**Hand-over after customer visit: rotating tree grapple for mini excavators**

The customer hires out 1.5 to 4 t excavators to landscapers and tree surgeons. They want a hydraulic grapple with tined jaws that picks up stems and brushwood and turns them. We expect to sell 150 a year at a middle price.

**Excavator side**
- CW05 coupler, 175 mm wide, locked by a wedge. Front bar 42 mm, rear bar 36 mm, 182 mm between centres (confirm on the coupler drawing). Other customers have other couplers, so the rest of the grapple must stay common.
- Two double-acting oil circuits: 200 bar at 42 l/min for gripping, 100 to 120 bar at 8 l/min for turning. Four hoses, no electrics.

**Work**
- Rated load 1,000 kg.
- Closing force at each jaw's tips, calculated before friction with both jaws loaded: 5 kN over the whole travel, and 10 kN from about half closed until the tips meet.
- Full closing within 1.5 s.
- At least 950 mm between open tips; must also hold a single 110 mm stem.
- Endless rotation at 10 rpm or more. It must turn a full load gripped 300 mm off balance with the head leaning 10 degrees.
- A burst hose must not drop the load. A sideways knock on the log must not break the rotation drive, and forced jaws must not burst anything.

**Size and mass**
- Standing open on its tips: at most 950 mm high, 1,250 mm long and 550 mm wide.
- At most 215 kg, since every kilogram comes off the lift.

**Conditions**
- Outdoors all year in rain, mud and bark. Drivers grease it themselves. Worn pivots must be replaceable in an ordinary workshop.

# The design

**1. What the loads come to**

- Off-balance turning: 1,000 kg × 9.81 × 0.3 m × sin 10° = 511 Nm.
- Tilting moment on the ring and head, held upright: 9.81 kN × 0.3 m = 2.9 kNm. With the whole push below on one jaw: 20 kN × 0.535 m = 10.7 kNm.
- Lifting on fully open tips: 4.9 kN a jaw at 0.31 m from the pivot = 1.5 kNm.
- Pushing down on open tips: half the weight of a 4 t machine is 20 kN, so 10 kN a jaw × 0.31 m = 3.1 kNm.
- Forced jaws: I cap the cylinder at 250 bar and size the steel for that.

**2. One cylinder, two jaws tied crosswise**

Two cylinders would let the freer jaw run ahead, and would need more hoses. I use one cylinder and two guide bars, which cross from a lever above one pivot to a lever below the other, so the jaws turn against each other.

The cylinder's base eye sits on the three-tine jaw's pivot. The barrel then swings but does not travel, which keeps its hoses short. The rod pushes a 95 mm lever on the four-tine jaw. With pivots 450 mm apart, the jaws use 150 of the 153 mm of stroke and turn 105 degrees.

The open end sets the bore, because there the rod acts only 51 mm from the pivot:

- 80 mm bore: 20 N/mm² × 5,027 mm² = 100.5 kN. This gives 5.1 kNm, or 5.7 kN at each row of tips once the bars have shared it.
- 63 mm bore: (63/80)² × 5.7 = 3.5 kN. Too weak.
- 100 mm bore: 42 l/min gives 89 mm/s, so 1.7 s to close. Too slow. The 80 mm bore takes 1.1 s.

From 40 degrees of closing to tip to tip the arm is 90 to 95 mm. With the bars' share, the two ends of that range give 100.5 × 93 / 2.01 / 459 = 10.1 kN and 100.5 × 89.6 / 1.92 / 459 = 10.2 kN.

Noses on the body's side plates end the opening, 3 mm of stroke before the piston reaches the base. Each has a hollow that fits round a cross tube, and each jaw meets two. With the cylinder as the stop, the push on open tips would press the piston onto its base with 10 kN × 0.33 m × 1.91 / 45 mm = 140 kN (1.91 for both jaws, through the bars), and no valve would give way.

If only one jaw touches, its two noses take both jaws' push and 3.9 kNm from the opening oil: (2 × 3.1 + 3.9) kNm / 0.07 m / 2 = 72 kN each. That bends the 8 mm plate with 72 kN × 26 mm / (8 × 84² / 6) = 199 MPa, against 355 at yield.

**3. Jaws: tines on a tube and a box**

Three tines face four at a 150 mm pitch. They pass between each other with 60 mm from face to face, so the jaws close past tip to tip onto thin stems.

The worst case is the whole cylinder on one outer tine of the three-tine jaw at 250 bar. The bars' leverage adds 7% there: 126 kN × 93.5 mm × 1.07 / 459 mm = 27.5 kN at the tip. At the root, 27.5 kN × 368 mm / (15 × 100² / 6) = 405 MPa. That is beyond S355, so the tines are 15 mm wear steel of 450 HB.

The same tine twists the jaw with 11.4 kNm. A 50 × 12 mm cross tube shares this with a box of 5 mm plate, a bent brace above and a floor below. The box sees about 185 MPa of shear against some 205 at yield. Bending and the seams are still to be worked out before release; if they use up the rest, the plate must be thicker. The tube alone would see 11.4 kNm × 25 mm / 569,000 mm⁴ = 500 MPa.

Four arms tie each tube to its pivot pin. The lever arms are 20 mm thick and the outer arms 12 mm.

**4. Pivots that can be renewed**

The 42CrMo4 pivot pins are 39.8 mm, hardened and ground, and run in flanged bronze bushes. Half the cylinder force acts 48.5 mm from the body's inner bush: 50.3 kN × 48.5 mm / 6,190 mm³ = 394 MPa, or 493 at 250 bar, against about 650 at yield. A 35 mm pin would reach some 740.

The guide bars' shanks are 25 × 20 mm. With the jaws shut and only the three-tine jaw loaded, the two pull 111 kN: 111 MPa.

Each through pin has a flat on its head against a welded keeper, and a washer and M16 screw at the other end. The lower bar pins must be flush, so they are short stubs held by spring pins.

**5. Turning: a toothed ring with the motor below**

A 160 cm³ motor gives 160 × 10 / 2π × 0.85 = 216 Nm at 100 bar. Directly on the axis it fails, and it would block the oil's way. Through 15 and 62 teeth of module 4, with 95% in the mesh, it gives 850 Nm and 12 rpm.

Outside teeth leave the ring's 100 mm bore free for the swivel. Above the ring there is only 98 mm between rotator plate and head plate, so the 140 mm motor hangs under the deck behind a guard. It turns with the body, so the swivel needs four ways rather than two.

The ring's inner race has 12 M12 screws on a 140 mm circle. Tilting pulls the worst with 4 × 2.9 / (12 × 0.14) = 7 kN, or 25 kN at 10.7 kNm. The ring's maker must confirm that moment.

The swivel sleeve rides on PTFE strips and floats 1 mm on shoulder screws, so it follows the ring's play without loading its seals. Its top reaches into the adapter's opening, which saves height.

**6. Oil that stays locked in**

A double overcentre valve is bolted to the barrel. Its rod side goes straight through the mounting pad, and a 12 × 1.5 mm steel pipe leads to the base. No hose lies between valve and cylinder. It relieves at 250 bar, where the barrel's 4.5 mm wall at the counterbore sees 25 × 85.5 / 9 = 237 MPa, against 355 at yield. The oil hole there raises this locally, and its fatigue isn't worked out yet.

A crossover relief valve at 120 bar lets the slew slip at about 1,260 Nm before friction.

The two DN10 grip hoses hang in upright loops, in planes in which the barrel swings. They bend to 46 mm at the least, against 40 allowed, and do not twist. Two DN6 hoses feed the motor; both their ends turn with the body.

**7. A head that unbolts**

Two 25 mm cheeks stand 178 mm apart on a 20 mm plate. Eight M12 bolts hold it to the adapter, so another coupler needs only another head. With the head upright, a corner bolt carries up to 7.4 kN: 6.0 from a load that tilts toward it and 1.4 from the weight. The push on one jaw makes it up to 6.0 × 10.7 / 2.9 = 22 kN; bolt class and preload must be set for that.

**Making, at 150 a year**

- Plates: laser-cut S355. This needs no tooling, whereas castings would need patterns for a small run.
- Braces, guards: laser-cut, then bent or rolled.
- Pivot holes: drilled in line, then reamed or bored after welding, so weld pull does not misalign them.
- Ring seats: faced after welding, to keep the races flat.
- Pins, rod, gland, piston, swivel: turned; running faces of the pins, rod and spindle ground.
- Barrel: bought honed tube.
- Pinion: hobbed and case-hardened.
- Bought: slewing ring, motor, valves, seals, fittings, hoses, screws.
- Weldments painted with bores masked.

**Assembly**

1. Weld, machine and paint; press in the bushes.
2. Build and test the cylinder with its valve.
3. Pin the bars to the three-tine jaw, then bars and rod eye to the four-tine jaw.
4. Lower the body over the linkage and drive in both pivot pins.
5. Fit spindle, ring and motor to the deck; bolt the deck to the body and connect the hoses through the window.
6. Bolt on the adapter, its ring screws reached through the key holes; then the swivel and head.
7. Grease, bleed and pressure-test.

For service, the motor lifts out with the deck. Every pivot has a grease nipple.

**Check against the brief**

- 1,000 kg: met by calculation (1.5 kNm needed, about 2.6 available a jaw when open); proof load to be tested.
- 5 kN throughout: met before friction, at 5.7 kN open and about 5.8 shut. Friction can still take the open end below 5.
- 10 kN from half closed to tips meeting: met before friction, with almost nothing spare.
- Closing time: met, 1.1 s against 1.5.
- Opening: met, over 1,050 mm against 950, with the jaws against their stops.
- 110 mm stem: estimated minimum 90 mm, to be tested.
- Rotation: met, endless, 12 rpm against 10, 850 Nm against 511.
- Burst hose, side knock, forced jaws: valves provided, to be tested; forced jaws also rely on the excavator's port reliefs. Before fitting the grapple, confirm on each machine that both grip ports have them, set above the 200 bar that gripping needs and no higher than the 225 bar of the grip hoses. The swivel must be pressure-tested to 225 bar too. Against the open end stops no valve gives way; there the side plates' noses take the load, not the cylinder.
- Size: met, 851 of 950 high, 1,092 of 1,250 long, 480 of 550 wide.
- Mass: met by calculation, about 192 kg as the sum of the pieces, which leaves 23 of the 215 for hoses and oil. To be weighed.
- Coupler: fits the given sizes; confirm the 182 mm before cutting cheeks.
- Other couplers, oil supply, greasing and renewable pivots: met.
- Rain, mud and bark: paint, guards, drains, rod wiper and sealed ring provided; not yet shown by an outdoor trial.
- Price: not costed; needs quotes and a target figure.

**Trade-offs**

- Open against the stops, the front bar passes about 5 mm under the holding valve. Tolerances can use nearly 4 mm of that, and each millimetre of wear in the bar's lower eye another 0.2. Shut, the middle tine clears the cylinder base by under 5 mm; add up the tolerances there too, and deepen the tine's hollow if they need it. Check both on every first build.
- At the shut end the piston still stops on the gland, and the jaws have no other stop there. This stays open: work out what a push on shut jaws does to the gland and piston threads, or give the body shut stops.
- Oil runs at 11 m/s in the 9 mm pipe bore and near 15 on the return. That keeps the lines small but costs pressure, how much is still to be calculated.

design.py (build123d, millimetres) builds the pieces and their assembly, and ends with product, the parts list, where each made piece names the folder of its shop programs. Its other words: bodies: what moves as one, the first standing still; joins: how the copies of a body hold; joints: a tree, each at 0 in the pose drawn; flexible: thin and springy; stops: copies that meet at the end of a range; loops: pins that close a linkage; couples: gears, screws, belts and cables; cables: drawn only; order: each copy with the way it comes from, and how far; show: about six seconds of the product at work; stands: false if it is held, hung or bolted down; mounted: what a wall, door or bench holds; part_of: the larger machine; carries: the load of its use; yearly: how many are made in a year; spec: the ratings, loads, sizes and flows of such a product; drives: what moves each axis; tools: tool points with their payload. Part 1 of 3:

FILE: design.py
"""Rotating seven-tine tree grapple for mini excavators of 1.5 to 4 t, with a CW05 head."""

from collections import namedtuple
from math import acos, asin, atan2, cos, degrees, dist, hypot, pi, radians, sin, sqrt, tan

from build123d import *


# ---- Axes and levels
PIVOT_X, PIVOT_Z = 225, 345
HEAD_TURN = 5
DECK_Z, DECK_T = 516, 12
DECK_TOP = DECK_Z + DECK_T
SEAT_D, SEAT_T = 220, 8            # the pad under the slewing ring, as faced
SEAT_TOP = DECK_TOP + SEAT_T
ROTATOR_Z, ROTATOR_T = 580, 15
ROTATOR_TOP = ROTATOR_Z + ROTATOR_T
ADAPTER_Z, ADAPTER_T = 678, 15
HEAD_Z, HEAD_T = ADAPTER_Z + ADAPTER_T, 20
HEAD_TOP = HEAD_Z + HEAD_T
WELD_GAP = 0.2                     # a side, where one piece is slid into another and welded
LEAD_IN = 1
EDGE_BREAK = 0.4                   # in the tubes' mouths, and milled round the large plates and guide bars; small plates are tumbled
CLEAR = {6: 6.6, 8: 9, 10: 11, 12: 13.5, 16: 17.5}                     # ISO 273
WASHER = {12: (13, 24, 2.5), 16: (16.2, 24.4, 3.5), "pin": (17, 48, 4), "lever": (17, 56, 4)}   # bore, outside, thickness

# ---- Head: CW05 wedge-lock bracket for a coupler 175 wide
HEAD_W, HEAD_L = 296, 310
HEAD_BOLTS = [(x, y) for y in (-113, 113) for x in (-127, -48, 48, 127)]
CHEEK_T, CHEEK_GAP, CHEEK_FOOT = 25, 178, 153
CHEEK_EDGE = [(-CHEEK_FOOT, 0, 0), (-118, 100, 38), (-92, 124, 3), (-103, 97, -21), (-97, 131, -55), (5, 68, 64), (55, 109, 4),
              (79, 99, -18), (104, 124, 7), (159, 112, 7), (163, 99, 0), (126, 93, -4), (126, 77, -4), (CHEEK_FOOT, 50, 0), (CHEEK_FOOT, 0, 0)]
LIFT_EYE, LIFT_EYE_R, LIFT_EYE_FLOOR = (4, 78), 33, 70
NUT_NOTCH_W, NUT_NOTCH_H = 34, 26
STRAP_T, STRAP_L, STRAP_H, STRAP_BAR, STRAP_AT, STRAP_LEAN = 15, 76, 28, 14, (145, 77), 12
CROSS_T, CROSS_H, CROSS_Y, CROSS_HOLE = 15, 55, 20, 26
BADGE_T = 3
HEAD_BADGE, HEAD_BADGE_AT = (68, 54), (6, 39)

# ---- Adapter
ADAPTER_W, ADAPTER_L, ADAPTER_HOLE = 288, 264, 130
KEY_HOLE = 12.5                     # lets a hexagon key reach each ring screw
POST_W, POST_T, POST_R = 74, 10, 133
ROTATOR_CORNER, ROTATOR_CORNER_R, ROTATOR_R = (106, 129), 8, 146

# ---- Slewing ring and its drive
MODULE, GEAR_TEETH, PINION_TEETH, SHIFT, BACKLASH = 4, 62, 15, 0.25, 0.25
MOTOR_Y = MODULE * (GEAR_TEETH + PINION_TEETH) / 2
RING_BORE, RING_H, TRACK_D, TRACK_Z, BALL_D = 100, 40, 176, 558, 14
GEAR_Z, GEAR_W, GEAR_HUB = 539, 27, 232
RECESS_BORE, RECESS_DEPTH = 168, 2                                          # the outer race's seat and pilot in the rotator plate
GEAR_H = ROTATOR_Z + RECESS_DEPTH - GEAR_Z
OUTER_BOLT_R, OUTER_BOLTS = 106, 16
INNER_BOLT_R, INNER_BOLTS = 70, 12
RING_THREAD = 28
GREASE_R, GREASE_ANGLE = 102, 101.25                                        # midway across the outer race, between two screws
PINION_Z, PINION_W, SHAFT_D, SHAFT_L = 529, 36, 25, 48
PINION_D = MODULE * (PINION_TEETH + 2 + 2 * SHIFT)
KEY_W, KEY_H, KEY_L, KEY_SEAT, KEYWAY_TO = 8, 7, 32, 4, 15.8                # DIN 6885 A
END_WASHER_D, END_WASHER_T, SINK_D = 40, 6, 18
MOTOR_PILOT, MOTOR_BOLTS, MOTOR_FLANGE_T = 82.5, 106.4, 16                  # SAE A two-bolt flange
MOTOR_D, MOTOR_NECK, MOTOR_L, MOTOR_PORT_FACE = 91, 80, 140, 50
MOTOR_PORT_X, MOTOR_PORT_DROP, RELIEF_SCREW = 18, 46, 12
RELIEF = (70, 40, 30)
PILOT_DEPTH, PINION_HOLE = 7, 74

# ---- Deck
DECK_L, DECK_W = 296, 280
DECK_NOSE = [(98, DECK_W / 2), (85, 216)]
DECK_BOLT_X, DECK_BOLT_Y = 124, 110
DECK_HOLE = 70                                                                        # passes the spindle's spigot
DECK_DRAIN_X = 122                                                                    # lets rain out of the ring guard
GUARD_R, GUARD_T, GUARD_H = 137, 5, 50
COVER_R, COVER_T, COVER_H, LID_T = 38, 4, 46, 3
GUARD_GAP = degrees(asin(COVER_R / GUARD_R))
COVER_LEG = MOTOR_Y - sqrt(GUARD_R ** 2 - COVER_R ** 2)

# ---- Oil lines: ports to ISO 228, fittings to ISO 8434-1
OilLine = namedtuple("OilLine", "thread core pipe bore stud_hex nut_hex body straight elbow_h elbow_l")
GRIP_LINE = OilLine(16.66, 15.25, 12, 10, 22, 22, 20, 28, 26, 28)                     # G3/8 and 12L
SLEW_LINE = OilLine(13.16, 11.8, 8, 7, 19, 17, 16, 26, 24, 24)                        # G1/4 and 8L
PORT_PITCH, PORT_THREAD, PORT_DEPTH, STUD_L = 1.337, 14, 16.5, 12
PIPE_WALL, PIPE_SOCKET, PIPE_BEND, PIPE_R = 1.5, 14, 40, 30
GRIP_HOSE_D, GRIP_LOOP_X = 15, -102                                                   # DN10 compact wire-braid hose, 225 bar, bend radius 40, and the middle of its loops
SLEW_HOSE_D = 12                                                                      # DN6 thermoplastic hose, 350 bar, bend radius 35
HOSE_FERRULE, FERRULE_D, HOSE_BEND_R, HOSE_NECK = 30, 19, 16, 6
FACE_SEAL, FACE_RECESS = (8, 2), (12, 1.5)                                            # O-ring under the relief valve and on the ring's grease hole
PAD_SEAL, PAD_RECESS = (11, 2), (15, 1.5)                                             # O-ring under the holding valve

# ---- Four-way swivel
SPINDLE_D, SPINDLE_PLAY, FOOT_T, SPIGOT_D, SPIGOT_H = 65, 0.08, 16, 66, 16
SPIGOT_PLAY = 0.1
WAY_XY, FOOT_BOLT_R = 14, 42
SWIVEL_D, SWIVEL_H, SWIVEL_FLAT, SWIVEL_BOLT_R = 120, 89, 56, 49
SWIVEL_TURN = 180 / OUTER_BOLTS                                                       # its ports look out between the ring screws
SWIVEL_BORE, SWIVEL_LIP, SWIVEL_LIP_H, SWIVEL_FLOAT = 65.35, 78, 8, 1                 # the guide strips keep 0.2 of gap behind the seals
SHOULDER_D, SHOULDER_L, SHOULDER_THREAD = 10, 90, 13                                  # ISO 7379
SWIVEL_SEALS = [4, 20, 36, 57, 78]                                                    # above the rotator plate
WAYS = [(SWIVEL_SEALS[k] + SWIVEL_SEALS[k + 1]) / 2 for k in (2, 3, 0, 1)]            # close, open, left, right
WAY_ANGLES, WAY_LINES = [225, 315, 45, 135], [GRIP_LINE, GRIP_LINE, SLEW_LINE, SLEW_LINE]
WAY_BORES, WAY_FEEDS, WAY_WIDTHS, WAY_DEPTH = [12.5, 12.5, 11, 11], [10, 10, 6.5, 6.5], [9, 9, 6, 6], 6
WAIST_DEPTH, WAIST_RAMP, WAIST_SPARE = 0.5, 1.4, 0.1                                  # lets the seals pass the spindle's cross holes
SEAL_GROOVE, SEAL_GROOVE_W, SEAL_W = 4.5, 4, 3
SWIVEL_GUIDES, STRIP_T, STRIP_GROOVE_W = (-3.5, SWIVEL_H - 5), 1.5, 4.2
CORD, CORD_GROOVE_W, CORD_GROOVE = 3, 4, 2.45

# ---- Body
SIDE_Y, SIDE_T = 110, 8
SIDE_TOP, SIDE_SLOPE, SIDE_BOSS_R, SIDE_BOTTOM = 150, 25, 38, 255
SIDE_BELLY = [(196, 306), (178, 287), (135, SIDE_BOTTOM)]
STOP_NOSE = [(259, 330), (267, 352), (275, 361), (304, 361), (304, 418), (292, 430), (170, 459)]   # catches a cross tube before the piston reaches its base
NOTCHES, NOTCH_PITCH, NOTCH_W, NOTCH_H = 11, 23, 19, 9
WINDOW, WINDOW_Z, WINDOW_R = (114, 58), 474, 12
MOTOR_NOTCH = (96, 150)            # the motor goes in and comes out with the deck
BODY_BADGE, BODY_BADGE_Z = (104, 74), 349
FRAME_T, FRAME_L, FRAME_BAR, FRAME_LEG = 6, 57, 28, 18
BLOCK_W, BLOCK_H, BLOCK_T, BLOCK_R = 40, 36, 25, 10
SHROUD_T, SHROUD_Z, SHROUD_H, SHROUD_DEPTH, SHROUD_FACE, SHROUD_FLARE, SHROUD_R = 5, 307, 207, 95, 164, 10, 10
DRAIN_D = 12

# ---- Pivots, counted outward from the middle of the grapple
PIN_D, PIN_HEAD_D, PIN_HEAD_T = 40, 54, 10
LEVER_PIN_D, LEVER_HEAD_D = 45, 60
PIN_PLAY = 0.2                                                                        # a bush closes in by 0.06 when pressed
PIN_SCREW, PIN_THREAD_L, PIN_HOLE_L = 16, 25, 29
HEAD_LAND, KEEPER_L, KEEPER_W, KEEPER_GAP = 1, 36, 10, 0.2                            # a flat on each pin's head lies against a welded keeper
BUSH_WALL, BUSH_PRESS, BUSH_L, BUSH_FLANGE, BUSH_FLANGE_T = 3, 0.07, 20, 5, 2
BUSH_D, LEVER_BUSH_D = PIN_D + 2 * BUSH_WALL, LEVER_PIN_D + 2 * BUSH_WALL
BUSH_GROOVE_W, BUSH_GROOVE, GREASE_HOLE = 3, 0.8, 4
END_PLAY = 1                                                                          # a side
INNER_ARM_Y, INNER_ARM_T, OUTER_ARM_T = 47.5, 20, 12
SLEEVE_Y = INNER_ARM_Y + INNER_ARM_T + END_PLAY + BUSH_FLANGE_T
SLEEVE_D, SLEEVE_COLLAR_D, SLEEVE_COLLAR_T = 58, 68, 4
SLEEVE_L = SIDE_Y + SIDE_T + SLEEVE_COLLAR_T - SLEEVE_Y
OUTER_ARM_Y = SLEEVE_Y + SLEEVE_L + BUSH_FLANGE_T + END_PLAY
BAR_T, BAR_W, BAR_EYE_R, BAR_NECK_R = 20, 25, 35, 50                                  # the front bar's shank passes under the holding valve
BAR_NIPPLE = 125                                                                      # from the shank: on top of the lower eye, away from the load
FORK_Y, FORK_T = SLEEVE_Y + BAR_T + END_PLAY, 15
JAW_W, BARS_W = 2 * (OUTER_ARM_Y + OUTER_ARM_T), 2 * (SLEEVE_Y + BAR_T)
PIVOT_PIN_L, LEVER_PIN_L, STUB_L = JAW_W + END_PLAY, BARS_W + END_PLAY / 2, FORK_Y + FORK_T - INNER_ARM_Y
SPRING_PIN_D, SPRING_PIN_L, SPRING_PIN_HOLE, SPRING_PIN_ANGLE = 8, 36, 8.5, -25       # ISO 8752, on the lobe's unloaded side
NIPPLE_D, NIPPLE_PITCH, NIPPLE_STUD, NIPPLE_LEAN = 8, 1, 5.5, 30                      # DIN 71412 A, M8 x 1


def polar(radius, angle, centre=(0, 0)):
    return centre[0] + radius * cos(radians(angle)), centre[1] + radius * sin(radians(angle))


# ---- Jaws: from the pivot, x outward and y up, as they stand open
TINE_T, TINE_PITCH = 15, 150
TUBE_AT, TUBE_D, TUBE_BORE, TUBE_OUT, TUBE_BEVEL = (70, 3), 50, 26, 7.5, 2
TINE_ROOT_R, TIP_R, TIP_X = 36, 7, 310
TINE_HEEL, TINE_HOLLOW = (78, -37, 20), (20, -55, -40)                                # the hollow clears the cylinder's girth seam when the jaws are shut
TINE_EDGE = [(*TUBE_AT, TINE_ROOT_R), (55, -227, 266), (TIP_X, TIP_R - PIVOT_Z, TIP_R), (-5, -345, -297), TINE_HEEL, TINE_HOLLOW]
BRACE_T, BRACE_SLOPE, BRACE_LIFT, BRACE_NOSE, BRACE_R, BRACE_BEND, BRACE_LIP = 5, 25, 22, 106, 12, 135, 30
BRACE_START = sqrt((TUBE_D / 2 + 0.05) ** 2 - BRACE_LIFT ** 2)
BRACE_W = TINE_PITCH - TINE_T
FLOOR_DROP, FLOOR_END, FLOOR_VENT = 20, 93.5, 6                                       # a floor closes each brace to a box
FLOOR_START = sqrt((TUBE_D / 2 + 0.05) ** 2 - FLOOR_DROP ** 2)
ARM_TAIL, ARM_R, BOSS_R, LOBE_R = 42, 34, 35, 36
HEEL_R, HEEL_DROP = 20, 8
LEVER_BOSS_R, LEVER_LOBE_R, LEVER_NIPPLE = 42, 44, 140
LOWER_PIN = polar(96, 298)         # the three-tine jaw's lever
UPPER_PIN = polar(95, 154)         # the four-tine jaw's lever
BASE_AT = (-PIVOT_X, PIVOT_Z)
LOWER_AT = (-PIVOT_X - LOWER_PIN[0], PIVOT_Z + LOWER_PIN[1])
UPPER_AT = (PIVOT_X + UPPER_PIN[0], PIVOT_Z + UPPER_PIN[1])
BAR_L = dist(LOWER_AT, UPPER_AT)

# ---- Cylinder 80 x 40 x 153: lengths from the middle of the base eye, rod drawn in; x up, y toward the front
BORE, BARREL_D, ROD_D, ROD_PLAY, STROKE, CLOSED_L = 80, 90, 40, 0.05, 153, 364
ROD_OUT = dist(BASE_AT, UPPER_AT) - CLOSED_L
EYE_D, EYE_FLAT = 62, 28
ROD_EYE_D, ROD_EYE_FLAT, ROD_TIP_D, ROD_BEVEL = 72, 34, 10, 12                        # the rod is welded to its eye over its whole section
EYE_BUSH_L, EYE_NIPPLE = 25, 15
EYE_L = 2 * (INNER_ARM_Y - END_PLAY - BUSH_FLANGE_T)
NECK_D, BASE_CONE, BARREL_FROM, BASE_END, POCKET_D, POCKET_FROM = 56, 42, 43, 70, 46, 45
BASE_SEAT_D, BASE_SPIGOT_TO, BASE_NOSE_D, WELD_BEVEL = 81, 53, 70, 4                  # the girth seam lies well behind the piston's travel
BASE_PORT = 62                     # set back from the eye to clear the middle tine
PORT_BLOCK_SIDES, PORT_BLOCK_L, PORT_BLOCK_TOP, PORT_BLOCK_AXIS = (-19, 13), 26, 75, 62   # the elbow seats clear of the block's fillet weld
BASE_HOLE_Y, PORT_BLOCK_DEPTH = -4, 21
PISTON_L, PISTON_D, PISTON_SEAT, PISTON_THREAD, PISTON_THREAD_L = 35, 79.6, 26, 24, 31
NUT_RECESS_D, NUT_RECESS = 54, 8
PISTON_GROOVES = [(77, 2.5, 12.5), (69, 15.25, 19.75), (77, 22.5, 32.5)]              # diameter, from, to
SEAT_GROOVE, ROD_RELIEF = (22.8, 21, 23.8), (21, 4)
GLAND_FROM = BASE_END + PISTON_L + STROKE
GLAND_L, GLAND_FLANGE_T, GLAND_NOSE_D, GLAND_NOSE, GLAND_BORE = 56, 10, 68, 12, 40.4
GLAND_THREAD, FINE_PITCH, GLAND_THREAD_FROM, GLAND_RELIEF = 84, 2, 28, (81, 4)
GLAND_CORD_AT = 17
BACKUP_T, BACKUP_SCARF, BACKUP_CUT = 1.4, 30, 0.1                                     # the back-up ring, on the O-ring's dry side
GLAND_GROOVES = [(43, 4, 19), (50, 23, 28), (50, 32, 40), (48, 47, 52)]               # guide, buffer, seal, wiper
SPANNER_R, SPANNER_D, SPANNER_DEPTH = 35, 6, 6
BARREL_TO = GLAND_FROM + GLAND_L - GLAND_FLANGE_T
COLLAR_D, COLLAR_FROM = 95, 230                                                       # the honed tube's wall is left thick round the gland
BARREL_THREAD_L, BARREL_RELIEF, SEAL_LEAD = 18, (84.6, 4), 0.8
ROD_PORT, ROD_PORT_ANGLE = GLAND_FROM + GLAND_NOSE / 2, 45
PAD_HEIGHTS, PAD_SIDES, PAD_L, PAD_AXIS = (20, 58), (12, 49), 48, 40
PAD_SCREW, PAD_THREAD, PAD_DEPTH = 16, 12, 14
VALVE_W, VALVE_BOTTOM, VALVE_FROM, VALVE_SINK = 50, 3, 193, 10
HOSE_PORT_X, PIPE_PORT_X, HOSE_PLANES = 16, 44, (61, 87)                              # each grip hose lies in one plane square to the pivots

ON_FLOOR = (Align.CENTER, Align.CENTER, Align.MIN)
HANGING = (Align.CENTER, Align.CENTER, Align.MAX)


# ---- Sketches and tools that several pieces share

def belt(circles):
    """The face inside a line that runs clockwise round circles (x, y, r); r = 0 is a corner, r < 0 a hollow."""
    runs = []
    for (x0, y0, r0), (x1, y1, r1) in zip(circles, circles[1:] + circles[:1]):
        side = degrees(atan2(y1 - y0, x1 - x0) + acos((r0 - r1) / hypot(x1 - x0, y1 - y0)))
        runs.append((polar(r0, side, (x0, y0)), polar(r1, side, (x1, y1)), side))
    with BuildSketch() as sketch:
        with BuildLine():
            for (x, y, r), (_, arrive, before), (leave, on, after) in zip(circles, runs[-1:] + runs, runs):
                if r:
                    sweep = -((before - after) % 360) if r > 0 else (after - before) % 360
                    ThreePointArc(arrive, polar(r, before + sweep / 2, (x, y)), leave)
                Line(leave, on)
        make_face()
    return sketch.sketch


def both_sides(half):
    """A polygon's corners from those right of its middle line."""
    return half + [(-x, y) for x, y in half[::-1]]


def grooved(diameter, grooves):
    """Corners (r, z) along a round face with grooves (diameter, from, to)."""
    return [p for d, a, b in grooves for p in ((diameter / 2, a), (d / 2, a), (d / 2, b), (diameter / 2, b))]


def turned(profile):
    """A solid about z from its corners (r, z)."""
    with BuildPart() as part:
        with BuildSketch(Plane.XZ):
            Polygon(*profile, align=None)
        revolve(axis=Axis.Z)
    return part.part


def drilled(at, along, *steps):
    """The room of a hole in steps (diameter, depth), wide to narrow, that ends in the drill's point."""
    corners, top = [(0, 0)], 0
    for d, depth in steps:
        corners, top = corners + [(d / 2, top), (d / 2, depth)], depth
    return Plane(at, z_dir=along).location * turned(corners + [(0, top + 0.3 * steps[-1][0])])


def port(line, at, along, depth=PORT_DEPTH):
    return drilled(at, along, (line.thread, PORT_THREAD), (line.core, depth))


def pin_bore(d, length):
    """The room of a bore from z = 0 to length, with a lead-in at both mouths."""
    r = d / 2
    return turned([(0, 0), (r + LEAD_IN, 0), (r, LEAD_IN), (r, length - LEAD_IN), (r + LEAD_IN, length), (0, length)])


def gear_face(teeth, shift):
    """Involute teeth of 20 degrees, the first on +x."""
    pitch_r, pressure = MODULE * teeth / 2, radians(20)
    base, root, tip = pitch_r * cos(pressure), pitch_r + MODULE * (shift - 1.25), pitch_r + MODULE * (shift + 1)
    thick = MODULE * (pi / 2 + 2 * shift * tan(pressure)) - BACKLASH

    def half(r):
        angle = acos(min(base / r, 1))
        return degrees(thick / 2 / pitch_r + tan(pressure) - pressure - tan(angle) + angle)

    start = max(base, root)
    radii = [start + (tip - start) * (k / 5) ** 1.5 for k in range(6)]
    step = 360 / teeth
    with BuildLine() as tooth:
        for side in (-1, 1):
            Spline(*[polar(r, side * half(r)) for r in radii])
            if root < start:
                Line(polar(root, side * half(start)), polar(start, side * half(start)))
        ThreePointArc(polar(tip, -half(tip)), (tip, 0), polar(tip, half(tip)))
        ThreePointArc(polar(root, half(start)), polar(root, step / 2), polar(root, step - half(start)))
    return Face(Wire([edge.rotate(Axis.Z, k * step) for k in range(teeth) for edge in tooth.edges()]))


def circle_of(radius, count, first=0):
    return [polar(radius, first + 360 * k / count) for k in range(count)]


def plain_plate(width, height, thickness, corner=0):
    with BuildPart() as part:
        with BuildSketch():
            RectangleRounded(width, height, corner) if corner else Rectangle(width, height)
        extrude(amount=thickness)
    return part.part


OUTER_BOLT_AT = circle_of(OUTER_BOLT_R, OUTER_BOLTS)
INNER_BOLT_AT = circle_of(INNER_BOLT_R, INNER_BOLTS, 15)
FOOT_BOLT_AT = circle_of(FOOT_BOLT_R, 4, 45)
SWIVEL_BOLT_AT = circle_of(SWIVEL_BOLT_R, 4, 45)
DECK_BOLT_AT = [(x, y) for y in (-DECK_BOLT_Y, DECK_BOLT_Y) for x in (-DECK_BOLT_X, DECK_BOLT_X)]
MOTOR_BOLT_AT = [(x, MOTOR_Y) for x in (-MOTOR_BOLTS / 2, MOTOR_BOLTS / 2)]
SWIVEL_THREAD_AT = circle_of(SWIVEL_BOLT_R, 4, 45 + SWIVEL_TURN)
WAY_AT = [polar(WAY_XY * sqrt(2), angle) for angle in WAY_ANGLES]
WAY_SIDES = [-1, 1, -1, 1]
GREASE_AT = polar(GREASE_R, GREASE_ANGLE)


# ---- Head

def make_head_plate():
    with BuildPart() as part:
        with BuildSketch():
            RectangleRounded(HEAD_W, HEAD_L, 2)
        extrude(amount=HEAD_T)
        with Locations(*HEAD_BOLTS):
            Hole(CLEAR[12] / 2)
    return part.part


def make_cheek():
    """Front hook, lifting eye, rear seat and wedge slot of the CW05 bracket."""
    edge = belt(CHEEK_EDGE)
    with BuildSketch() as eye:
        with Locations(LIFT_EYE):
            Circle(LIFT_EYE_R)
        split(bisect_by=Plane((0, LIFT_EYE_FLOOR, 0), z_dir=(0, 1, 0)))
        fillet(eye.vertices().group_by(Axis.Y)[0], 8)
    with BuildPart() as part:
        with BuildSketch():
            add(edge)
            add(eye.sketch, mode=Mode.SUBTRACT)
            with Locations(*[(y, 0) for y in {y for _, y in HEAD_BOLTS}]):
                RectangleRounded(NUT_NOTCH_W, 2 * NUT_NOTCH_H, 14, mode=Mode.SUBTRACT)
        extrude(amount=CHEEK_T)
    return part.part


def make_wedge_strap():
    """Bridges the mouth of the wedge slot."""
    with BuildPart() as part:
        with BuildSketch() as sketch:
            Rectangle(STRAP_L, STRAP_H, align=(Align.CENTER, Align.MIN))
            fillet(sketch.vertices().group_by(Axis.Y)[-1], 6)
            RectangleRounded(STRAP_L - 2 * STRAP_BAR, 2 * (STRAP_H - STRAP_BAR), 4, mode=Mode.SUBTRACT)
        extrude(amount=STRAP_T)
    return part.part


def make_cross_plate():
    with BuildPart() as part:
        with BuildSketch():
            Rectangle(CHEEK_GAP, CROSS_H)
            Circle(CROSS_HOLE / 2, mode=Mode.SUBTRACT)
        extrude(amount=CROSS_T)
    return part.part


def make_head_badge():
    return plain_plate(*HEAD_BADGE, BADGE_T, 3)


# ---- Adapter

def make_adapter_plate():
    with BuildPart() as part:
        with BuildSketch():
            RectangleRounded(ADAPTER_W, ADAPTER_L, 2)
            Circle(ADAPTER_HOLE / 2, mode=Mode.SUBTRACT)  # passes the swivel sleeve
        extrude(amount=ADAPTER_T)
        with Locations(*HEAD_BOLTS):
            Hole(CLEAR[12] / 2)
        with Locations(*OUTER_BOLT_AT):
            Hole(KEY_HOLE / 2)
    return part.part


def make_post():
    return plain_plate(POST_W, ADAPTER_Z - ROTATOR_TOP, POST_T)


def make_rotator_plate():
    """Its underside has the faced seat and the pilot of the outer race, and an O-ring recess round the grease hole."""
    (x, y), r = ROTATOR_CORNER, ROTATOR_CORNER_R
    edge = belt([(-x, y, r), (x, y, r), (0, 0, ROTATOR_R), (x, -y, r), (-x, -y, r), (0, 0, ROTATOR_R)])
    with BuildPart() as part:
        extrude(edge, ROTATOR_T, dir=(0, 0, 1))
        Hole(SWIVEL_LIP / 2 + SWIVEL_FLOAT)
        with BuildSketch():
            Circle((GEAR_HUB + SPIGOT_PLAY) / 2)
            Circle(RECESS_BORE / 2, mode=Mode.SUBTRACT)
        extrude(amount=RECESS_DEPTH, mode=Mode.SUBTRACT)
        chamfer(part.edges().filter_by(GeomType.CIRCLE).filter_by(lambda e: abs(e.radius - GEAR_HUB / 2) < 1).sort_by(Axis.Z)[0], LEAD_IN / 2)
        with Locations((*GREASE_AT, RECESS_DEPTH)):
            Cylinder(FACE_RECESS[0] / 2, FACE_RECESS[1], align=ON_FLOOR, mode=Mode.SUBTRACT)
        with Locations(*OUTER_BOLT_AT):
            Hole(CLEAR[12] / 2)
        with Locations(*SWIVEL_THREAD_AT):
            Hole(8 / 2)
        with Locations(GREASE_AT):
            Hole(NIPPLE_D / 2)
    return part.part


# ---- Deck

def make_deck():
    with BuildPart() as part:
        with BuildSketch() as sketch:
            Polygon(*both_sides([(DECK_L / 2, -DECK_W / 2), (DECK_L / 2, DECK_W / 2), *DECK_NOSE]), align=None)
            fillet(sketch.vertices().group_by(Axis.Y)[-1], 12)
            fillet(sketch.vertices().filter_by(lambda v: abs(v.X) > DECK_L / 2 - 1), 2)
            with Locations(*DECK_BOLT_AT):
                Circle(CLEAR[16] / 2, mode=Mode.SUBTRACT)
            with Locations((0, MOTOR_Y)):
                Circle(PINION_HOLE / 2, mode=Mode.SUBTRACT)
            with Locations((-DECK_DRAIN_X, 0), (DECK_DRAIN_X, 0)):
                Circle(DRAIN_D / 2, mode=Mode.SUBTRACT)
        extrude(amount=DECK_T)
        Hole(DECK_HOLE / 2)
        with Locations((0, MOTOR_Y)):
            Cylinder((MOTOR_PILOT + SPIGOT_PLAY) / 2, PILOT_DEPTH, align=ON_FLOOR, mode=Mode.SUBTRACT)
        chamfer(part.edges().filter_by(GeomType.CIRCLE).filter_by(lambda e: e.radius > MOTOR_PILOT / 2).sort_by(Axis.Z)[0], LEAD_IN)
        with Locations(*INNER_BOLT_AT, *MOTOR_BOLT_AT):
            Hole(CLEAR[12] / 2)
        with Locations(*FOOT_BOLT_AT):
            Hole(CLEAR[8] / 2)
    return part.part


def make_ring_seat():
    """Doubles the deck under the inner race, and centres the spindle."""
    with BuildPart() as part:
        Cylinder(SEAT_D / 2, SEAT_T, align=ON_FLOOR)
        Hole(SPIGOT_D / 2)
        chamfer(part.edges().group_by(Axis.Z)[-1].sort_by(SortBy.RADIUS)[0], LEAD_IN)
        with Locations(*INNER_BOLT_AT):
            Hole(CLEAR[12] / 2)
        with Locations(*FOOT_BOLT_AT):
            Hole(CLEAR[8] / 2)
    return part.part


def make_ring_guard():
    """A rolled strip round the gear, open toward the pinion."""
    with BuildPart() as part:
        with BuildSketch(Plane.XZ.rotated((0, 0, 90 + GUARD_GAP))):
            with Locations((GUARD_R, 0)):
                Rectangle(GUARD_T, GUARD_H, align=(Align.MAX, Align.MIN))
        revolve(axis=Axis.Z, revolution_arc=360 - 2 * GUARD_GAP)
    return part.part


def cover_outline(radius):
    return belt([(-radius, -COVER_LEG, 0), (0, 0, radius), (radius, -COVER_LEG, 0)])


def make_pinion_cover():
    outside, inside = cover_outline(COVER_R + COVER_T), cover_outline(COVER_R)
    with BuildPart() as part:
        with BuildSketch():
            add(outside)
            add(inside, mode=Mode.SUBTRACT)
        extrude(amount=COVER_H)
        with Locations(Plane((0, COVER_R - 1, COVER_H / 2), z_dir=(0, 1, 0))):
            Cylinder(NIPPLE_D / 2, COVER_T + 2, align=ON_FLOOR, mode=Mode.SUBTRACT)
    return part.part


def make_pinion_lid():
    outside = cover_outline(COVER_R + COVER_T)
    with BuildPart() as part:
        with BuildSketch():
            add(outside)
            with Locations((0, -MOTOR_Y)):
                Circle(GUARD_R + 2 * WELD_GAP, mode=Mode.SUBTRACT)
        extrude(amount=LID_T)
    return part.part


# ---- Slew drive

def make_pinion():
    teeth, bore = gear_face(PINION_TEETH, SHIFT), pin_bore(SHAFT_D, PINION_W)
    with BuildPart() as part:
        extrude(teeth, PINION_W, dir=(0, 0, 1))
        add(bore, mode=Mode.SUBTRACT)
        Box(KEYWAY_TO, KEY_W, PINION_W, align=(Align.MIN, Align.CENTER, Align.MIN), mode=Mode.SUBTRACT)
    return part.part


def make_end_washer():
    sink = (SINK_D - CLEAR[8]) / 2
    return turned([(CLEAR[8] / 2, 0), (END_WASHER_D / 2, 0), (END_WASHER_D / 2, END_WASHER_T - LEAD_IN), (END_WASHER_D / 2 - LEAD_IN, END_WASHER_T),
                   (SINK_D / 2, END_WASHER_T), (CLEAR[8] / 2, END_WASHER_T - sink)])


# ---- Swivel

SPINDLE_H = ROTATOR_TOP + SWIVEL_H - SEAT_TOP
WAY_HEIGHTS = [ROTATOR_TOP - SEAT_TOP + z for z in WAYS]
WAY_DEPTHS = [SPIGOT_H + z + 1 for z in WAY_HEIGHTS]
WAISTS = sorted((z - feed / 2 - WAIST_SPARE, z + feed / 2 + WAIST_SPARE) for z, feed in zip(WAY_HEIGHTS, WAY_FEEDS))


def make_swivel_spindle():
    """Turns with the body. Four drillings lead from the sleeve's ring grooves down to the hoses; each cross hole opens in a ramped waist."""
    r, foot, spigot = (SPINDLE_D - SPINDLE_PLAY) / 2, (RING_BORE - SPIGOT_PLAY) / 2, (SPIGOT_D - SPIGOT_PLAY) / 2
    waists = [p for a, b in WAISTS for p in ((r, a - WAIST_RAMP), (r - WAIST_DEPTH, a), (r - WAIST_DEPTH, b), (r, b + WAIST_RAMP))]
    blank = turned([(0, -SPIGOT_H), (spigot - LEAD_IN, -SPIGOT_H), (spigot, LEAD_IN - SPIGOT_H), (spigot, 0), (foot, 0), (foot, FOOT_T - LEAD_IN),
                    (foot - LEAD_IN, FOOT_T), (r, FOOT_T), *waists, (r, SPINDLE_H - 4), (r - 1.5, SPINDLE_H), (0, SPINDLE_H)])
    ports = [port(line, (*at, -SPIGOT_H), (0, 0, 1)) for line, at in zip(WAY_LINES, WAY_AT)]
    ways = [drilled((*at, -SPIGOT_H), (0, 0, 1), (d, depth)) for at, d, depth in zip(WAY_AT, WAY_BORES, WAY_DEPTHS)]
    feeds = [drilled((*polar(r, a), z), (*polar(-1, a), 0), (d, r - hypot(*at))) for at, a, z, d in zip(WAY_AT, WAY_ANGLES, WAY_HEIGHTS, WAY_FEEDS)]
    with BuildPart() as part:
        add(blank)
        for holes in (ports, ways, feeds):
            add(holes, mode=Mode.SUBTRACT)
        with Locations(*FOOT_BOLT_AT):
            Hole(8 / 2)
    return part.part


SWIVEL_GROOVES = sorted([(SPINDLE_D + 2 * depth, z - width / 2, z + width / 2) for z, depth, width in (
    *((z, WAY_DEPTH, width) for z, width in zip(WAYS, WAY_WIDTHS)), *((z, SEAL_GROOVE, SEAL_GROOVE_W) for z in SWIVEL_SEALS),
    *((z, STRIP_T, STRIP_GROOVE_W) for z in SWIVEL_GUIDES))], key=lambda groove: groove[1])


def make_swivel_sleeve():
    """Takes the excavator's four hoses. It rides on the spindle in two guide strips; shoulder screws keep it from turning, and let it follow the ring's play."""
    r, outer, lip = SWIVEL_BORE / 2, SWIVEL_D / 2, SWIVEL_LIP / 2
    blank = turned([(r + LEAD_IN, -SWIVEL_LIP_H), (r, LEAD_IN - SWIVEL_LIP_H), *grooved(SWIVEL_BORE, SWIVEL_GROOVES), (r, SWIVEL_H - LEAD_IN),
                    (r + LEAD_IN, SWIVEL_H), (outer - LEAD_IN, SWIVEL_H), (outer, SWIVEL_H - LEAD_IN), (outer, 0), (lip, 0),
                    (lip, LEAD_IN - SWIVEL_LIP_H), (lip - LEAD_IN, -SWIVEL_LIP_H)])
    ports = [port(line, (side * SWIVEL_FLAT, 0, z), (-side, 0, 0)) for line, side, z in zip(WAY_LINES, WAY_SIDES, WAYS)]
    feeds = [drilled((side * SWIVEL_FLAT, 0, z), (-side, 0, 0), (line.bore, SWIVEL_FLAT - r - WAY_DEPTH / 2)) for line, side, z in zip(WAY_LINES, WAY_SIDES, WAYS)]
    with BuildPart() as part:
        add(blank)
        Box(2 * SWIVEL_FLAT, 2 * SWIVEL_D, 3 * SWIVEL_H, mode=Mode.INTERSECT)
        add(ports, mode=Mode.SUBTRACT)
        add(feeds, mode=Mode.SUBTRACT)
        with Locations(*SWIVEL_BOLT_AT):
            Hole(SHOULDER_D / 2 + SWIVEL_FLOAT)
    return part.part


# ---- Body

def side_outline():
    """What both side plates share, with y as the height above the floor."""
    foot = (PIVOT_X, DECK_Z - (PIVOT_X - SIDE_TOP) / tan(radians(SIDE_SLOPE)))
    with BuildSketch() as sketch:
        Polygon(*both_sides([(SIDE_TOP, DECK_Z), foot, (PIVOT_X, PIVOT_Z - SIDE_BOSS_R + 1), *SIDE_BELLY])[::-1], align=None)
        Polygon(*both_sides(STOP_NOSE), align=None)
        with Locations(*[(side * (PIVOT_X + TUBE_AT[0]), PIVOT_Z + TUBE_AT[1]) for side in (-1, 1)]):
            Circle(TUBE_D / 2 + 0.05, mode=Mode.SUBTRACT)  # the open jaws' tubes lie in these hollows
        with Locations((-PIVOT_X, PIVOT_Z), (PIVOT_X, PIVOT_Z)):
            Circle(SIDE_BOSS_R)
            Circle(SLEEVE_D / 2 + WELD_GAP, mode=Mode.SUBTRACT)
        with Locations((0, SIDE_BOTTOM)), GridLocations(NOTCH_PITCH, 0, NOTCHES, 1):
            Polygon((-NOTCH_W / 2, 0), (NOTCH_W / 2, 0), (0, NOTCH_H), align=None, mode=Mode.SUBTRACT)
        with Locations((-DECK_BOLT_X, DECK_Z), (DECK_BOLT_X, DECK_Z)):
            RectangleRounded(BLOCK_W + 2 * WELD_GAP, 2 * BLOCK_H, BLOCK_R, mode=Mode.SUBTRACT)
    return sketch.sketch


def make_front_plate():
    outline = side_outline()
    with BuildPart() as part:
        with BuildSketch():
            add(outline)
            with Locations((0, WINDOW_Z)):
                RectangleRounded(*WINDOW, WINDOW_R, mode=Mode.SUBTRACT)
        extrude(amount=SIDE_T)
    return part.part


def make_back_plate():
    outline = side_outline()
    with BuildPart() as part:
        with BuildSketch():
            add(outline)
            with Locations((0, DECK_Z)):
                RectangleRounded(MOTOR_NOTCH[0], 2 * MOTOR_NOTCH[1], WINDOW_R, mode=Mode.SUBTRACT)
        extrude(amount=SIDE_T)
    return part.part


def make_end_frame():
    width = 2 * (SIDE_Y + SIDE_T)
    with BuildPart() as part:
        with BuildSketch():
            Rectangle(width, FRAME_L, align=(Align.CENTER, Align.MAX))
            with Locations((0, -FRAME_L)):
                RectangleRounded(width - 2 * FRAME_LEG, 2 * (FRAME_L - FRAME_BAR), 8, mode=Mode.SUBTRACT)
        extrude(amount=FRAME_T)
    return part.part


def make_bolt_block():
    with BuildPart() as part:
        with BuildSketch() as sketch:
            Rectangle(BLOCK_W, BLOCK_H, align=(Align.CENTER, Align.MAX))
            fillet(sketch.vertices().group_by(Axis.Y)[0], BLOCK_R)
        extrude(amount=BLOCK_T)
        with Locations(Plane((0, 0, BLOCK_T / 2), z_dir=(0, 1, 0))):
            Hole(16 / 2)
    return part.part


def make_body_badge():
    return plain_plate(*BODY_BADGE, BADGE_T, 3)


def make_pivot_sleeve():
    r, collar = SLEEVE_D / 2, SLEEVE_L - SLEEVE_COLLAR_T
    blank = turned([(0, 0), (r - LEAD_IN, 0), (r, LEAD_IN), (r, collar), (SLEEVE_COLLAR_D / 2, collar), (SLEEVE_COLLAR_D / 2, SLEEVE_L), (0, SLEEVE_L)])
    bore = pin_bore(BUSH_D, SLEEVE_L)
    with BuildPart() as part:
        add(blank)
        add(bore, mode=Mode.SUBTRACT)
        with Locations(Plane((0, 0, SLEEVE_L / 2), z_dir=(1, 0, 0))):
            Cylinder(NIPPLE_D / 2, SLEEVE_D, align=ON_FLOOR, mode=Mode.SUBTRACT)
    return part.part


SHROUD_BEND = 90 - SHROUD_FLARE
SHROUD_BEND_AT = (SHROUD_FACE / 2 - (SHROUD_R + SHROUD_T) * tan(radians(SHROUD_BEND / 2)), SHROUD_DEPTH - SHROUD_T - SHROUD_R)
SHROUD_LEG = polar(SHROUD_R, SHROUD_FLARE, SHROUD_BEND_AT)[1] / cos(radians(SHROUD_FLARE))


def shroud_outline(radius):
    """The motor guard seen from above, radius out from the middles of its bends."""
    (x, y), end = SHROUD_BEND_AT, polar(SHROUD_LEG, SHROUD_FLARE - 90, polar(radius, SHROUD_FLARE, SHROUD_BEND_AT))
    inner = polar(SHROUD_LEG, SHROUD_FLARE - 90, polar(min(radius, SHROUD_R) - 1, SHROUD_FLARE, SHROUD_BEND_AT))
    return belt([(-inner[0], inner[1], 0), (-end[0], end[1], 0), (-x, y, radius), (x, y, radius), (*end, 0), (*inner, 0)])


def make_motor_guard():
    outside, inside = shroud_outline(SHROUD_R + SHROUD_T), shroud_outline(SHROUD_R)
    with BuildPart() as part:
        with BuildSketch():
            add(outside)
            add(inside, mode=Mode.SUBTRACT)
        extrude(amount=SHROUD_H)
    return part.part


def make_guard_floor():
    (x, y), r = SHROUD_BEND_AT, SHROUD_R - WELD_GAP
    foot = x + y * tan(radians(SHROUD_FLARE)) + r / cos(radians(SHROUD_FLARE))
    edge = belt([(-foot, 0, 0), (-x, y, r), (x, y, r), (foot, 0, 0)])
    with BuildPart() as part:
        with BuildSketch():
            add(edge)
            with Locations((0, SHROUD_DEPTH / 2)):
                Circle(DRAIN_D / 2, mode=Mode.SUBTRACT)
        extrude(amount=SHROUD_T)
    return part.part


# ---- Jaws

def on_brace(along, above):
    """A place measured from the cross tube, along the brace's slope and square to it."""
    return polar(above, 90 - BRACE_SLOPE, polar(along, -BRACE_SLOPE, TUBE_AT))


ARM_BOSS = [(0, 0, BOSS_R), (32, 110, -78)]
ARM_END = [(*TUBE_AT, ARM_R), (*on_brace(ARM_TAIL - 5, 28), 5), (*on_brace(ARM_TAIL - HEEL_R, -HEEL_DROP), HEEL_R)]
LOWER_LEVER = [(*on_brace(ARM_TAIL, -FLOOR_DROP - BRACE_T), 0), (*LOWER_PIN, LOBE_R)]


def make_tine():
    edge = belt(TINE_EDGE)
    with BuildPart() as part:
        with BuildSketch():
            add(edge)
            with Locations(TUBE_AT):
                Circle(TUBE_D / 2 + WELD_GAP, mode=Mode.SUBTRACT)
        extrude(amount=TINE_T)
    return part.part


def tube_length(tines):
    return (tines - 1) * TINE_PITCH + TINE_T + 2 * TUBE_OUT


def cross_tube(tines):
    r, bore, end = TUBE_D / 2, TUBE_BORE / 2, tube_length(tines) / 2
    return turned([(bore, EDGE_BREAK - end), (bore + EDGE_BREAK, -end), (r - TUBE_BEVEL, -end), (r, TUBE_BEVEL - end), (r, end - TUBE_BEVEL), (r - TUBE_BEVEL, end),
                   (bore + EDGE_BREAK, end), (bore, end - EDGE_BREAK)])


def make_short_tube():
    return cross_tube(3)


def make_long_tube():
    return cross_tube(4)


def arm(circles, thickness, bores, cross_hole=None):
    """bores: (place, diameter) of each pin or bush; cross_hole: (place, angle, diameter, reach) of a hole in its rim."""
    edge, rooms = belt(circles), [Pos(*at) * pin_bore(d, thickness) for at, d in bores]
    with BuildPart() as part:
        with BuildSketch():
            add(edge)
            with Locations(TUBE_AT):
                Circle(TUBE_D / 2 + WELD_GAP, mode=Mode.SUBTRACT)
        extrude(amount=thickness)
        add(rooms, mode=Mode.SUBTRACT)
        if cross_hole:
            at, angle, d, reach = cross_hole
            with Locations(Plane((*at, thickness / 2), z_dir=(*polar(1, angle), 0))):
                Cylinder(d / 2, reach + 2, align=ON_FLOOR, mode=Mode.SUBTRACT)
    return part.part


def make_outer_arm():
    return arm([*ARM_BOSS, *ARM_END], OUTER_ARM_T, [((0, 0), PIN_D)])


def make_link_arm():
    """Inner arm of the three-tine jaw, with the lower lever."""
    return arm([*ARM_BOSS, *ARM_END[:2], *LOWER_LEVER], INNER_ARM_T, [((0, 0), PIN_D), (LOWER_PIN, PIN_D)], (LOWER_PIN, SPRING_PIN_ANGLE, SPRING_PIN_D, LOBE_R))


def make_fork_plate():
    """Holds a stub pin's outer end, so that the guide bar pulls between two plates. Its root is a rib inside the brace."""
    root = [(TUBE_AT[0] - ARM_R + 1, 0, 0), (*TUBE_AT, 0), (*on_brace(ARM_TAIL / 2, BRACE_LIFT), 0), (*on_brace(ARM_TAIL, BRACE_LIFT), 0)]
    return arm([*root, *LOWER_LEVER], FORK_T, [(LOWER_PIN, PIN_D)])


def make_lever_arm():
    """Inner arm of the four-tine jaw, with the bushed lever that the rod pushes."""
    return arm([(0, 0, LEVER_BOSS_R), (*UPPER_PIN, LEVER_LOBE_R), (30, 175, -128), *ARM_END], INNER_ARM_T, [((0, 0), PIN_D), (UPPER_PIN, LEVER_BUSH_D)],
               (UPPER_PIN, LEVER_NIPPLE, NIPPLE_D, LEVER_LOBE_R))


def make_keeper():
    return plain_plate(KEEPER_W, KEEPER_L, PIN_HEAD_T)


def brace(bay, arms):
    """A plate with a turned-under nose between two tines; bay: its middle; arms: (from, to) of those that it is notched for."""
    centre, turn = (BRACE_NOSE, BRACE_LIFT - BRACE_R), 90 - BRACE_BEND
    with BuildPart() as part:
        with BuildSketch():
            with BuildLine():
                ends = []
                for r in (BRACE_R, BRACE_R + BRACE_T):
                    start, end = (BRACE_START, centre[1] + r), polar(BRACE_LIP, turn - 90, polar(r, turn, centre))
                    Line(start, polar(r, 90, centre))
                    CenterArc(centre, r, turn, BRACE_BEND)
                    Line(polar(r, turn, centre), end)
                    ends.append((start, end))
                for a, b in zip(*ends):
                    Line(a, b)
            make_face()
        extrude(amount=BRACE_W / 2, both=True)
        for a, b in brace_notches(bay, arms):
            with Locations((0, BRACE_LIFT, (a + b) / 2)):
                Box(2 * ARM_TAIL, 3 * BRACE_T, b - a, mode=Mode.SUBTRACT)
    return part.part


def brace_notches(bay, arms):
    return [(a - bay - WELD_GAP, b - bay + WELD_GAP) for a, b in arms]


INNER_ARM_SPAN, OUTER_ARM_SPAN = (INNER_ARM_Y, INNER_ARM_Y + INNER_ARM_T), (OUTER_ARM_Y, OUTER_ARM_Y + OUTER_ARM_T)


def across(spans):
    return [(-b, -a) for a, b in spans]


SHORT_JAW_SPANS = [INNER_ARM_SPAN, (OUTER_ARM_Y, TINE_PITCH)]
BRACES = {"front_brace": (-TINE_PITCH / 2, across(SHORT_JAW_SPANS)), "back_brace": (TINE_PITCH / 2, SHORT_JAW_SPANS),
          "front_wing_brace": (TINE_PITCH, [OUTER_ARM_SPAN]), "back_wing_brace": (-TINE_PITCH, across([OUTER_ARM_SPAN])),
          "middle_brace": (0, [INNER_ARM_SPAN, *across([INNER_ARM_SPAN])])}


def make_front_brace():
    return brace(*BRACES["front_brace"])


def make_back_brace():
    return brace(*BRACES["back_brace"])


def make_front_wing_brace():
    return brace(*BRACES["front_wing_brace"])


def make_back_wing_brace():
    return brace(*BRACES["back_wing_brace"])


def make_middle_brace():
    return brace(*BRACES["middle_brace"])


def floor_plate(bay, arms, levers=()):
    """Welded under a brace from tube to lip: the box that they make carries each tine's torque. It is notched for the arms' heels and the lower levers, and vented."""
    heel = ARM_TAIL - HEEL_R + sqrt(HEEL_R ** 2 - (FLOOR_DROP - HEEL_DROP) ** 2)
    with BuildPart() as part:
        with BuildSketch():
            with Locations((FLOOR_START, 0)):
                Rectangle(FLOOR_END - FLOOR_START, BRACE_W, align=(Align.MIN, Align.CENTER))
            for spans, depth in ((arms, heel), (levers, ARM_TAIL)):
                for a, b in brace_notches(bay, spans):
                    with Locations((0, (a + b) / 2)):
                        Rectangle(2 * depth, b - a, mode=Mode.SUBTRACT)
            with Locations((FLOOR_END - 2 * FLOOR_VENT, 0)):
                Circle(FLOOR_VENT / 2, mode=Mode.SUBTRACT)
        extrude(amount=BRACE_T)
    return part.part


def make_short_floor():
    return floor_plate(BRACES["back_brace"][0], SHORT_JAW_SPANS[1:], [INNER_ARM_SPAN, (FORK_Y, FORK_Y + FORK_T)])


def make_wing_floor():
    return floor_plate(*BRACES["front_wing_brace"])


def make_middle_floor():
    return floor_plate(*BRACES["middle_brace"])


def make_guide_bar():
    """The lower eye is bushed and greased; the lever pin stands still in the upper one."""
    lower, upper = pin_bore(BUSH_D, BAR_T), pin_bore(LEVER_PIN_D, BAR_T)
    with BuildPart() as part:
        with BuildSketch() as sketch:
            Rectangle(BAR_L, BAR_W, align=(Align.MIN, Align.CENTER))
            with Locations((0, 0), (BAR_L, 0)):
                Circle(BAR_EYE_R)
            fillet(sketch.vertices().filter_by(lambda v: abs(abs(v.Y) - BAR_W / 2) < 0.01), BAR_NECK_R)
        extrude(amount=BAR_T)
        add(lower, mode=Mode.SUBTRACT)
        with Locations((BAR_L, 0)):
            add(upper, mode=Mode.SUBTRACT)
        with Locations(Plane((0, 0, BAR_T / 2), z_dir=(*polar(1, BAR_NIPPLE), 0))):
            Cylinder(NIPPLE_D / 2, BAR_EYE_R + 1, align=ON_FLOOR, mode=Mode.SUBTRACT)
    return part.part


def pin(d, head_d, length):
    """From the head's face along +z, with the thread for its screw in the far end; the head's flat looks toward +x."""
    r, head = (d - PIN_PLAY) / 2, head_d / 2
    blank = turned([(0, -PIN_HEAD_T), (head - LEAD_IN, -PIN_HEAD_T), (head, LEAD_IN - PIN_HEAD_T), (head, 0), (r, 0), (r, length - 2), (r - LEAD_IN, length), (0, length)])
    tapped = drilled((0, 0, length), (0, 0, -1), (PIN_SCREW, PIN_THREAD_L), (PIN_SCREW - 2, PIN_HOLE_L))
    with BuildPart() as part:
        add(blank)
        add(tapped, mode=Mode.SUBTRACT)
        split(bisect_by=Plane.YZ.offset(d / 2 + HEAD_LAND), keep=Keep.BOTTOM)
    return part.part


def make_pivot_pin():
    return pin(PIN_D, PIN_HEAD_D, PIVOT_PIN_L)


def make_lever_pin():
    return pin(LEVER_PIN_D, LEVER_HEAD_D, LEVER_PIN_L)


def make_stub_pin():
    """Flush in link arm and fork plate, which swing up between barrel and side plate. It comes out once its spring pin is punched right in."""
    r = (PIN_D - PIN_PLAY) / 2
    blank = turned([(0, 0), (r - LEAD_IN, 0), (r, 2), (r, STUB_L - LEAD_IN), (r - LEAD_IN, STUB_L), (0, STUB_L)])
    with BuildPart() as part:
        add(blank)
        with Locations(Plane((0, 0, INNER_ARM_T / 2), z_dir=(1, 0, 0))):
            Hole(SPRING_PIN_HOLE / 2)
    return part.part


def grease_groove(d):
    return d + 2 * BUSH_GROOVE, (BUSH_L - BUSH_GROOVE_W) / 2, (BUSH_L + BUSH_GROOVE_W) / 2


def flanged_bush(d, length, greased=True):
    r, outer, flange, edge = d / 2, (d + BUSH_PRESS) / 2 + BUSH_WALL, d / 2 + BUSH_WALL + BUSH_FLANGE, LEAD_IN / 2
    blank = turned([(r + edge, -BUSH_FLANGE_T), (r, edge - BUSH_FLANGE_T), *grooved(d, [grease_groove(d)] * greased), (r, length - edge), (r + edge, length),
                    (outer - edge, length), (outer, length - 1.5), (outer, 0), (flange, 0), (flange, -BUSH_FLANGE_T)])
    with BuildPart() as part:
        add(blank)
        if greased:
            with Locations(Plane((0, 0, length / 2), z_dir=(1, 0, 0))):
                Cylinder(GREASE_HOLE / 2, d, align=ON_FLOOR, mode=Mode.SUBTRACT)
    return part.part

def make_bush():
    return flanged_bush(PIN_D, BUSH_L)


def make_lever_bush():
    return flanged_bush(LEVER_PIN_D, BUSH_L)


def make_eye_bush():
    """Two share the cylinder's whole force in the base eye, and take their grease from the room between them."""
    return flanged_bush(PIN_D, EYE_BUSH_L, greased=False)


# ---- Cylinder: along +z from the base eye, +x up

def cross_eye(d, flat, seat):
    bore = pin_bore(seat, EYE_L)
    with BuildPart() as part:
        Cylinder(d / 2, EYE_L)
        split(bisect_by=Plane.YZ.offset(flat), keep=Keep.BOTTOM)
        with Locations((0, 0, -EYE_L / 2)):
            add(bore, mode=Mode.SUBTRACT)
        with Locations(Plane((0, 0, EYE_NIPPLE), z_dir=(0, 1, 0))):
            Cylinder(NIPPLE_D / 2, d, align=ON_FLOOR, mode=Mode.SUBTRACT)
    return part.part


def make_cylinder_eye():
    return cross_eye(EYE_D, EYE_FLAT, BUSH_D)


def make_rod_eye():
    return cross_eye(ROD_EYE_D, ROD_EYE_FLAT, LEVER_BUSH_D)


def make_cylinder_base():
    """The oil comes in round its nose, which is the piston's stop, and through it into the nut's pocket."""
    r, spigot, nose = BARREL_D / 2, (BASE_SEAT_D - SPIGOT_PLAY) / 2, BASE_NOSE_D / 2
    blank = turned([(0, EYE_FLAT), (NECK_D / 2, EYE_FLAT), (r, BASE_CONE), (r, BARREL_FROM), (spigot, BARREL_FROM), (spigot, BASE_SPIGOT_TO - LEAD_IN),
                    (spigot - LEAD_IN, BASE_SPIGOT_TO), (nose, BASE_SPIGOT_TO), (nose, BASE_END), (POCKET_D / 2, BASE_END), (POCKET_D / 2, POCKET_FROM), (0, POCKET_FROM)])
    with BuildPart() as part:
        add(blank)
        with Locations(Plane((0, 0, BASE_PORT), z_dir=(1, 0, 0))):
            Cylinder(GRIP_LINE.bore / 2, BARREL_D, align=ON_FLOOR, mode=Mode.SUBTRACT)
    return part.part


BARREL_THREAD_FROM = BARREL_TO - BARREL_THREAD_L
BARREL_SEAT_TO = BARREL_THREAD_FROM - BARREL_RELIEF[1]
BASE_SEAT = [((BASE_SEAT_D + LEAD_IN) / 2, BARREL_FROM), (BASE_SEAT_D / 2, BARREL_FROM + LEAD_IN / 2), (BASE_SEAT_D / 2, BASE_END - 2), (BORE / 2, BASE_END)]


def make_barrel():
    """Honed tube, counterbored for the base as far as the piston's stop."""
    r, collar, bore, thread, relief = BARREL_D / 2, COLLAR_D / 2, BORE / 2, GLAND_THREAD / 2, BARREL_RELIEF[0] / 2
    blank = turned([*BASE_SEAT[::-1], (r - WELD_BEVEL + 1, BARREL_FROM), (r, BARREL_FROM + WELD_BEVEL), (r, COLLAR_FROM - collar + r), (collar, COLLAR_FROM),
                    (collar, BARREL_TO), (thread, BARREL_TO), (thread, BARREL_THREAD_FROM),
                    (relief, BARREL_THREAD_FROM), (relief, BARREL_SEAT_TO), (bore + SEAL_LEAD, BARREL_SEAT_TO), (bore, BARREL_SEAT_TO - 2)])
    with BuildPart() as part:
        add(blank)
        with Locations(Plane((0, BASE_HOLE_Y, BASE_PORT), z_dir=(1, 0, 0)), Plane((0, 0, ROD_PORT), z_dir=(*polar(1, ROD_PORT_ANGLE), 0))):
            Cylinder(GRIP_LINE.bore / 2, BARREL_D, align=ON_FLOOR, mode=Mode.SUBTRACT)
    return part.part


def saddle(heights, sides, seat):
    """The section of a block that sits on the barrel: from and to in x and in y."""
    with BuildSketch() as sketch:
        with Locations((sum(heights) / 2, sum(sides) / 2)):
            Rectangle(heights[1] - heights[0], sides[1] - sides[0])
        Circle(seat / 2, mode=Mode.SUBTRACT)
    return sketch.sketch


PORT_BLOCK_SECTION, PAD_SECTION = ((0, PORT_BLOCK_TOP), PORT_BLOCK_SIDES, BARREL_D), (PAD_HEIGHTS, PAD_SIDES, COLLAR_D)
PAD_FACE = PAD_SIDES[1]
PAD_WAY, PAD_RISER = PAD_FACE - PAD_AXIS + 2, PAD_AXIS / cos(radians(ROD_PORT_ANGLE)) - COLLAR_D / 2


def make_port_block():
    section = saddle(*PORT_BLOCK_SECTION)
    holes = [port(GRIP_LINE, (PORT_BLOCK_AXIS, PORT_BLOCK_SIDES[1], 0), (0, -1, 0), PORT_BLOCK_DEPTH),
             drilled((BARREL_D / 2 - 2, BASE_HOLE_Y, 0), (1, 0, 0), (GRIP_LINE.bore, PORT_BLOCK_AXIS - BARREL_D / 2 + 2))]
    with BuildPart() as part:
        extrude(section, PORT_BLOCK_L / 2, both=True)
        add(holes, mode=Mode.SUBTRACT)
    return part.part


def make_valve_pad():
    """Its upright face carries the holding valve beside the barrel."""
    section = saddle(*PAD_SECTION)
    threads = [drilled((PAD_AXIS, PAD_FACE, z), (0, -1, 0), (8, PAD_THREAD), (6.8, PAD_DEPTH)) for z in (-PAD_SCREW, PAD_SCREW)]
    ways = [drilled((PAD_AXIS, PAD_FACE, 0), (0, -1, 0), (GRIP_LINE.bore + 0.5, PAD_WAY)),
            drilled((*polar(COLLAR_D / 2 - 1, ROD_PORT_ANGLE), 0), (*polar(1, ROD_PORT_ANGLE), 0), (GRIP_LINE.bore, PAD_RISER + 1))]
    with BuildPart() as part:
        extrude(section, PAD_L / 2, both=True)
        for hole in threads + ways:
            add(hole, mode=Mode.SUBTRACT)
    return part.part


ROD_L = CLOSED_L - ROD_EYE_FLAT - BASE_END
ROD_END = NUT_RECESS - PISTON_THREAD_L


def make_rod():
    """From the piston's back face: thread toward -z, seat and chromed length toward +z."""
    r, seat, thread, (relief, width) = (ROD_D - ROD_PLAY) / 2, (PISTON_SEAT - ROD_PLAY) / 2, PISTON_THREAD / 2, ROD_RELIEF
    neck = NUT_RECESS + width
    return turned([(0, ROD_END), (thread - 1.5, ROD_END), (thread, ROD_END + 1.5), (thread, NUT_RECESS), (relief / 2, NUT_RECESS),
                   (relief / 2, neck), (seat - 0.5, neck), (seat, neck + 1.5), *grooved(2 * seat, [SEAT_GROOVE]), (seat, PISTON_L), (r - 1.5, PISTON_L), (r, PISTON_L + 4),
                   (r, ROD_L - ROD_BEVEL), (ROD_TIP_D / 2, ROD_L), (0, ROD_L)])


def make_piston():
    r, bore, recess, edge = PISTON_D / 2, PISTON_SEAT / 2, NUT_RECESS_D / 2, LEAD_IN / 2
    return turned([(bore + edge, NUT_RECESS), (recess, NUT_RECESS), (recess, 0), (r - edge, 0), (r, edge), *grooved(PISTON_D, PISTON_GROOVES), (r, PISTON_L - edge),
                   (r - edge, PISTON_L), (bore + LEAD_IN, PISTON_L), (bore, PISTON_L - LEAD_IN), (bore, NUT_RECESS + edge)])


BACKUP_AT = GLAND_CORD_AT + CORD_GROOVE_W / 2
GLAND_CORD_GROOVE = (BORE - 2 * CORD_GROOVE, GLAND_CORD_AT - CORD_GROOVE_W / 2, BACKUP_AT + BACKUP_T)
GLAND_SHOULDER = GLAND_L - GLAND_FLANGE_T
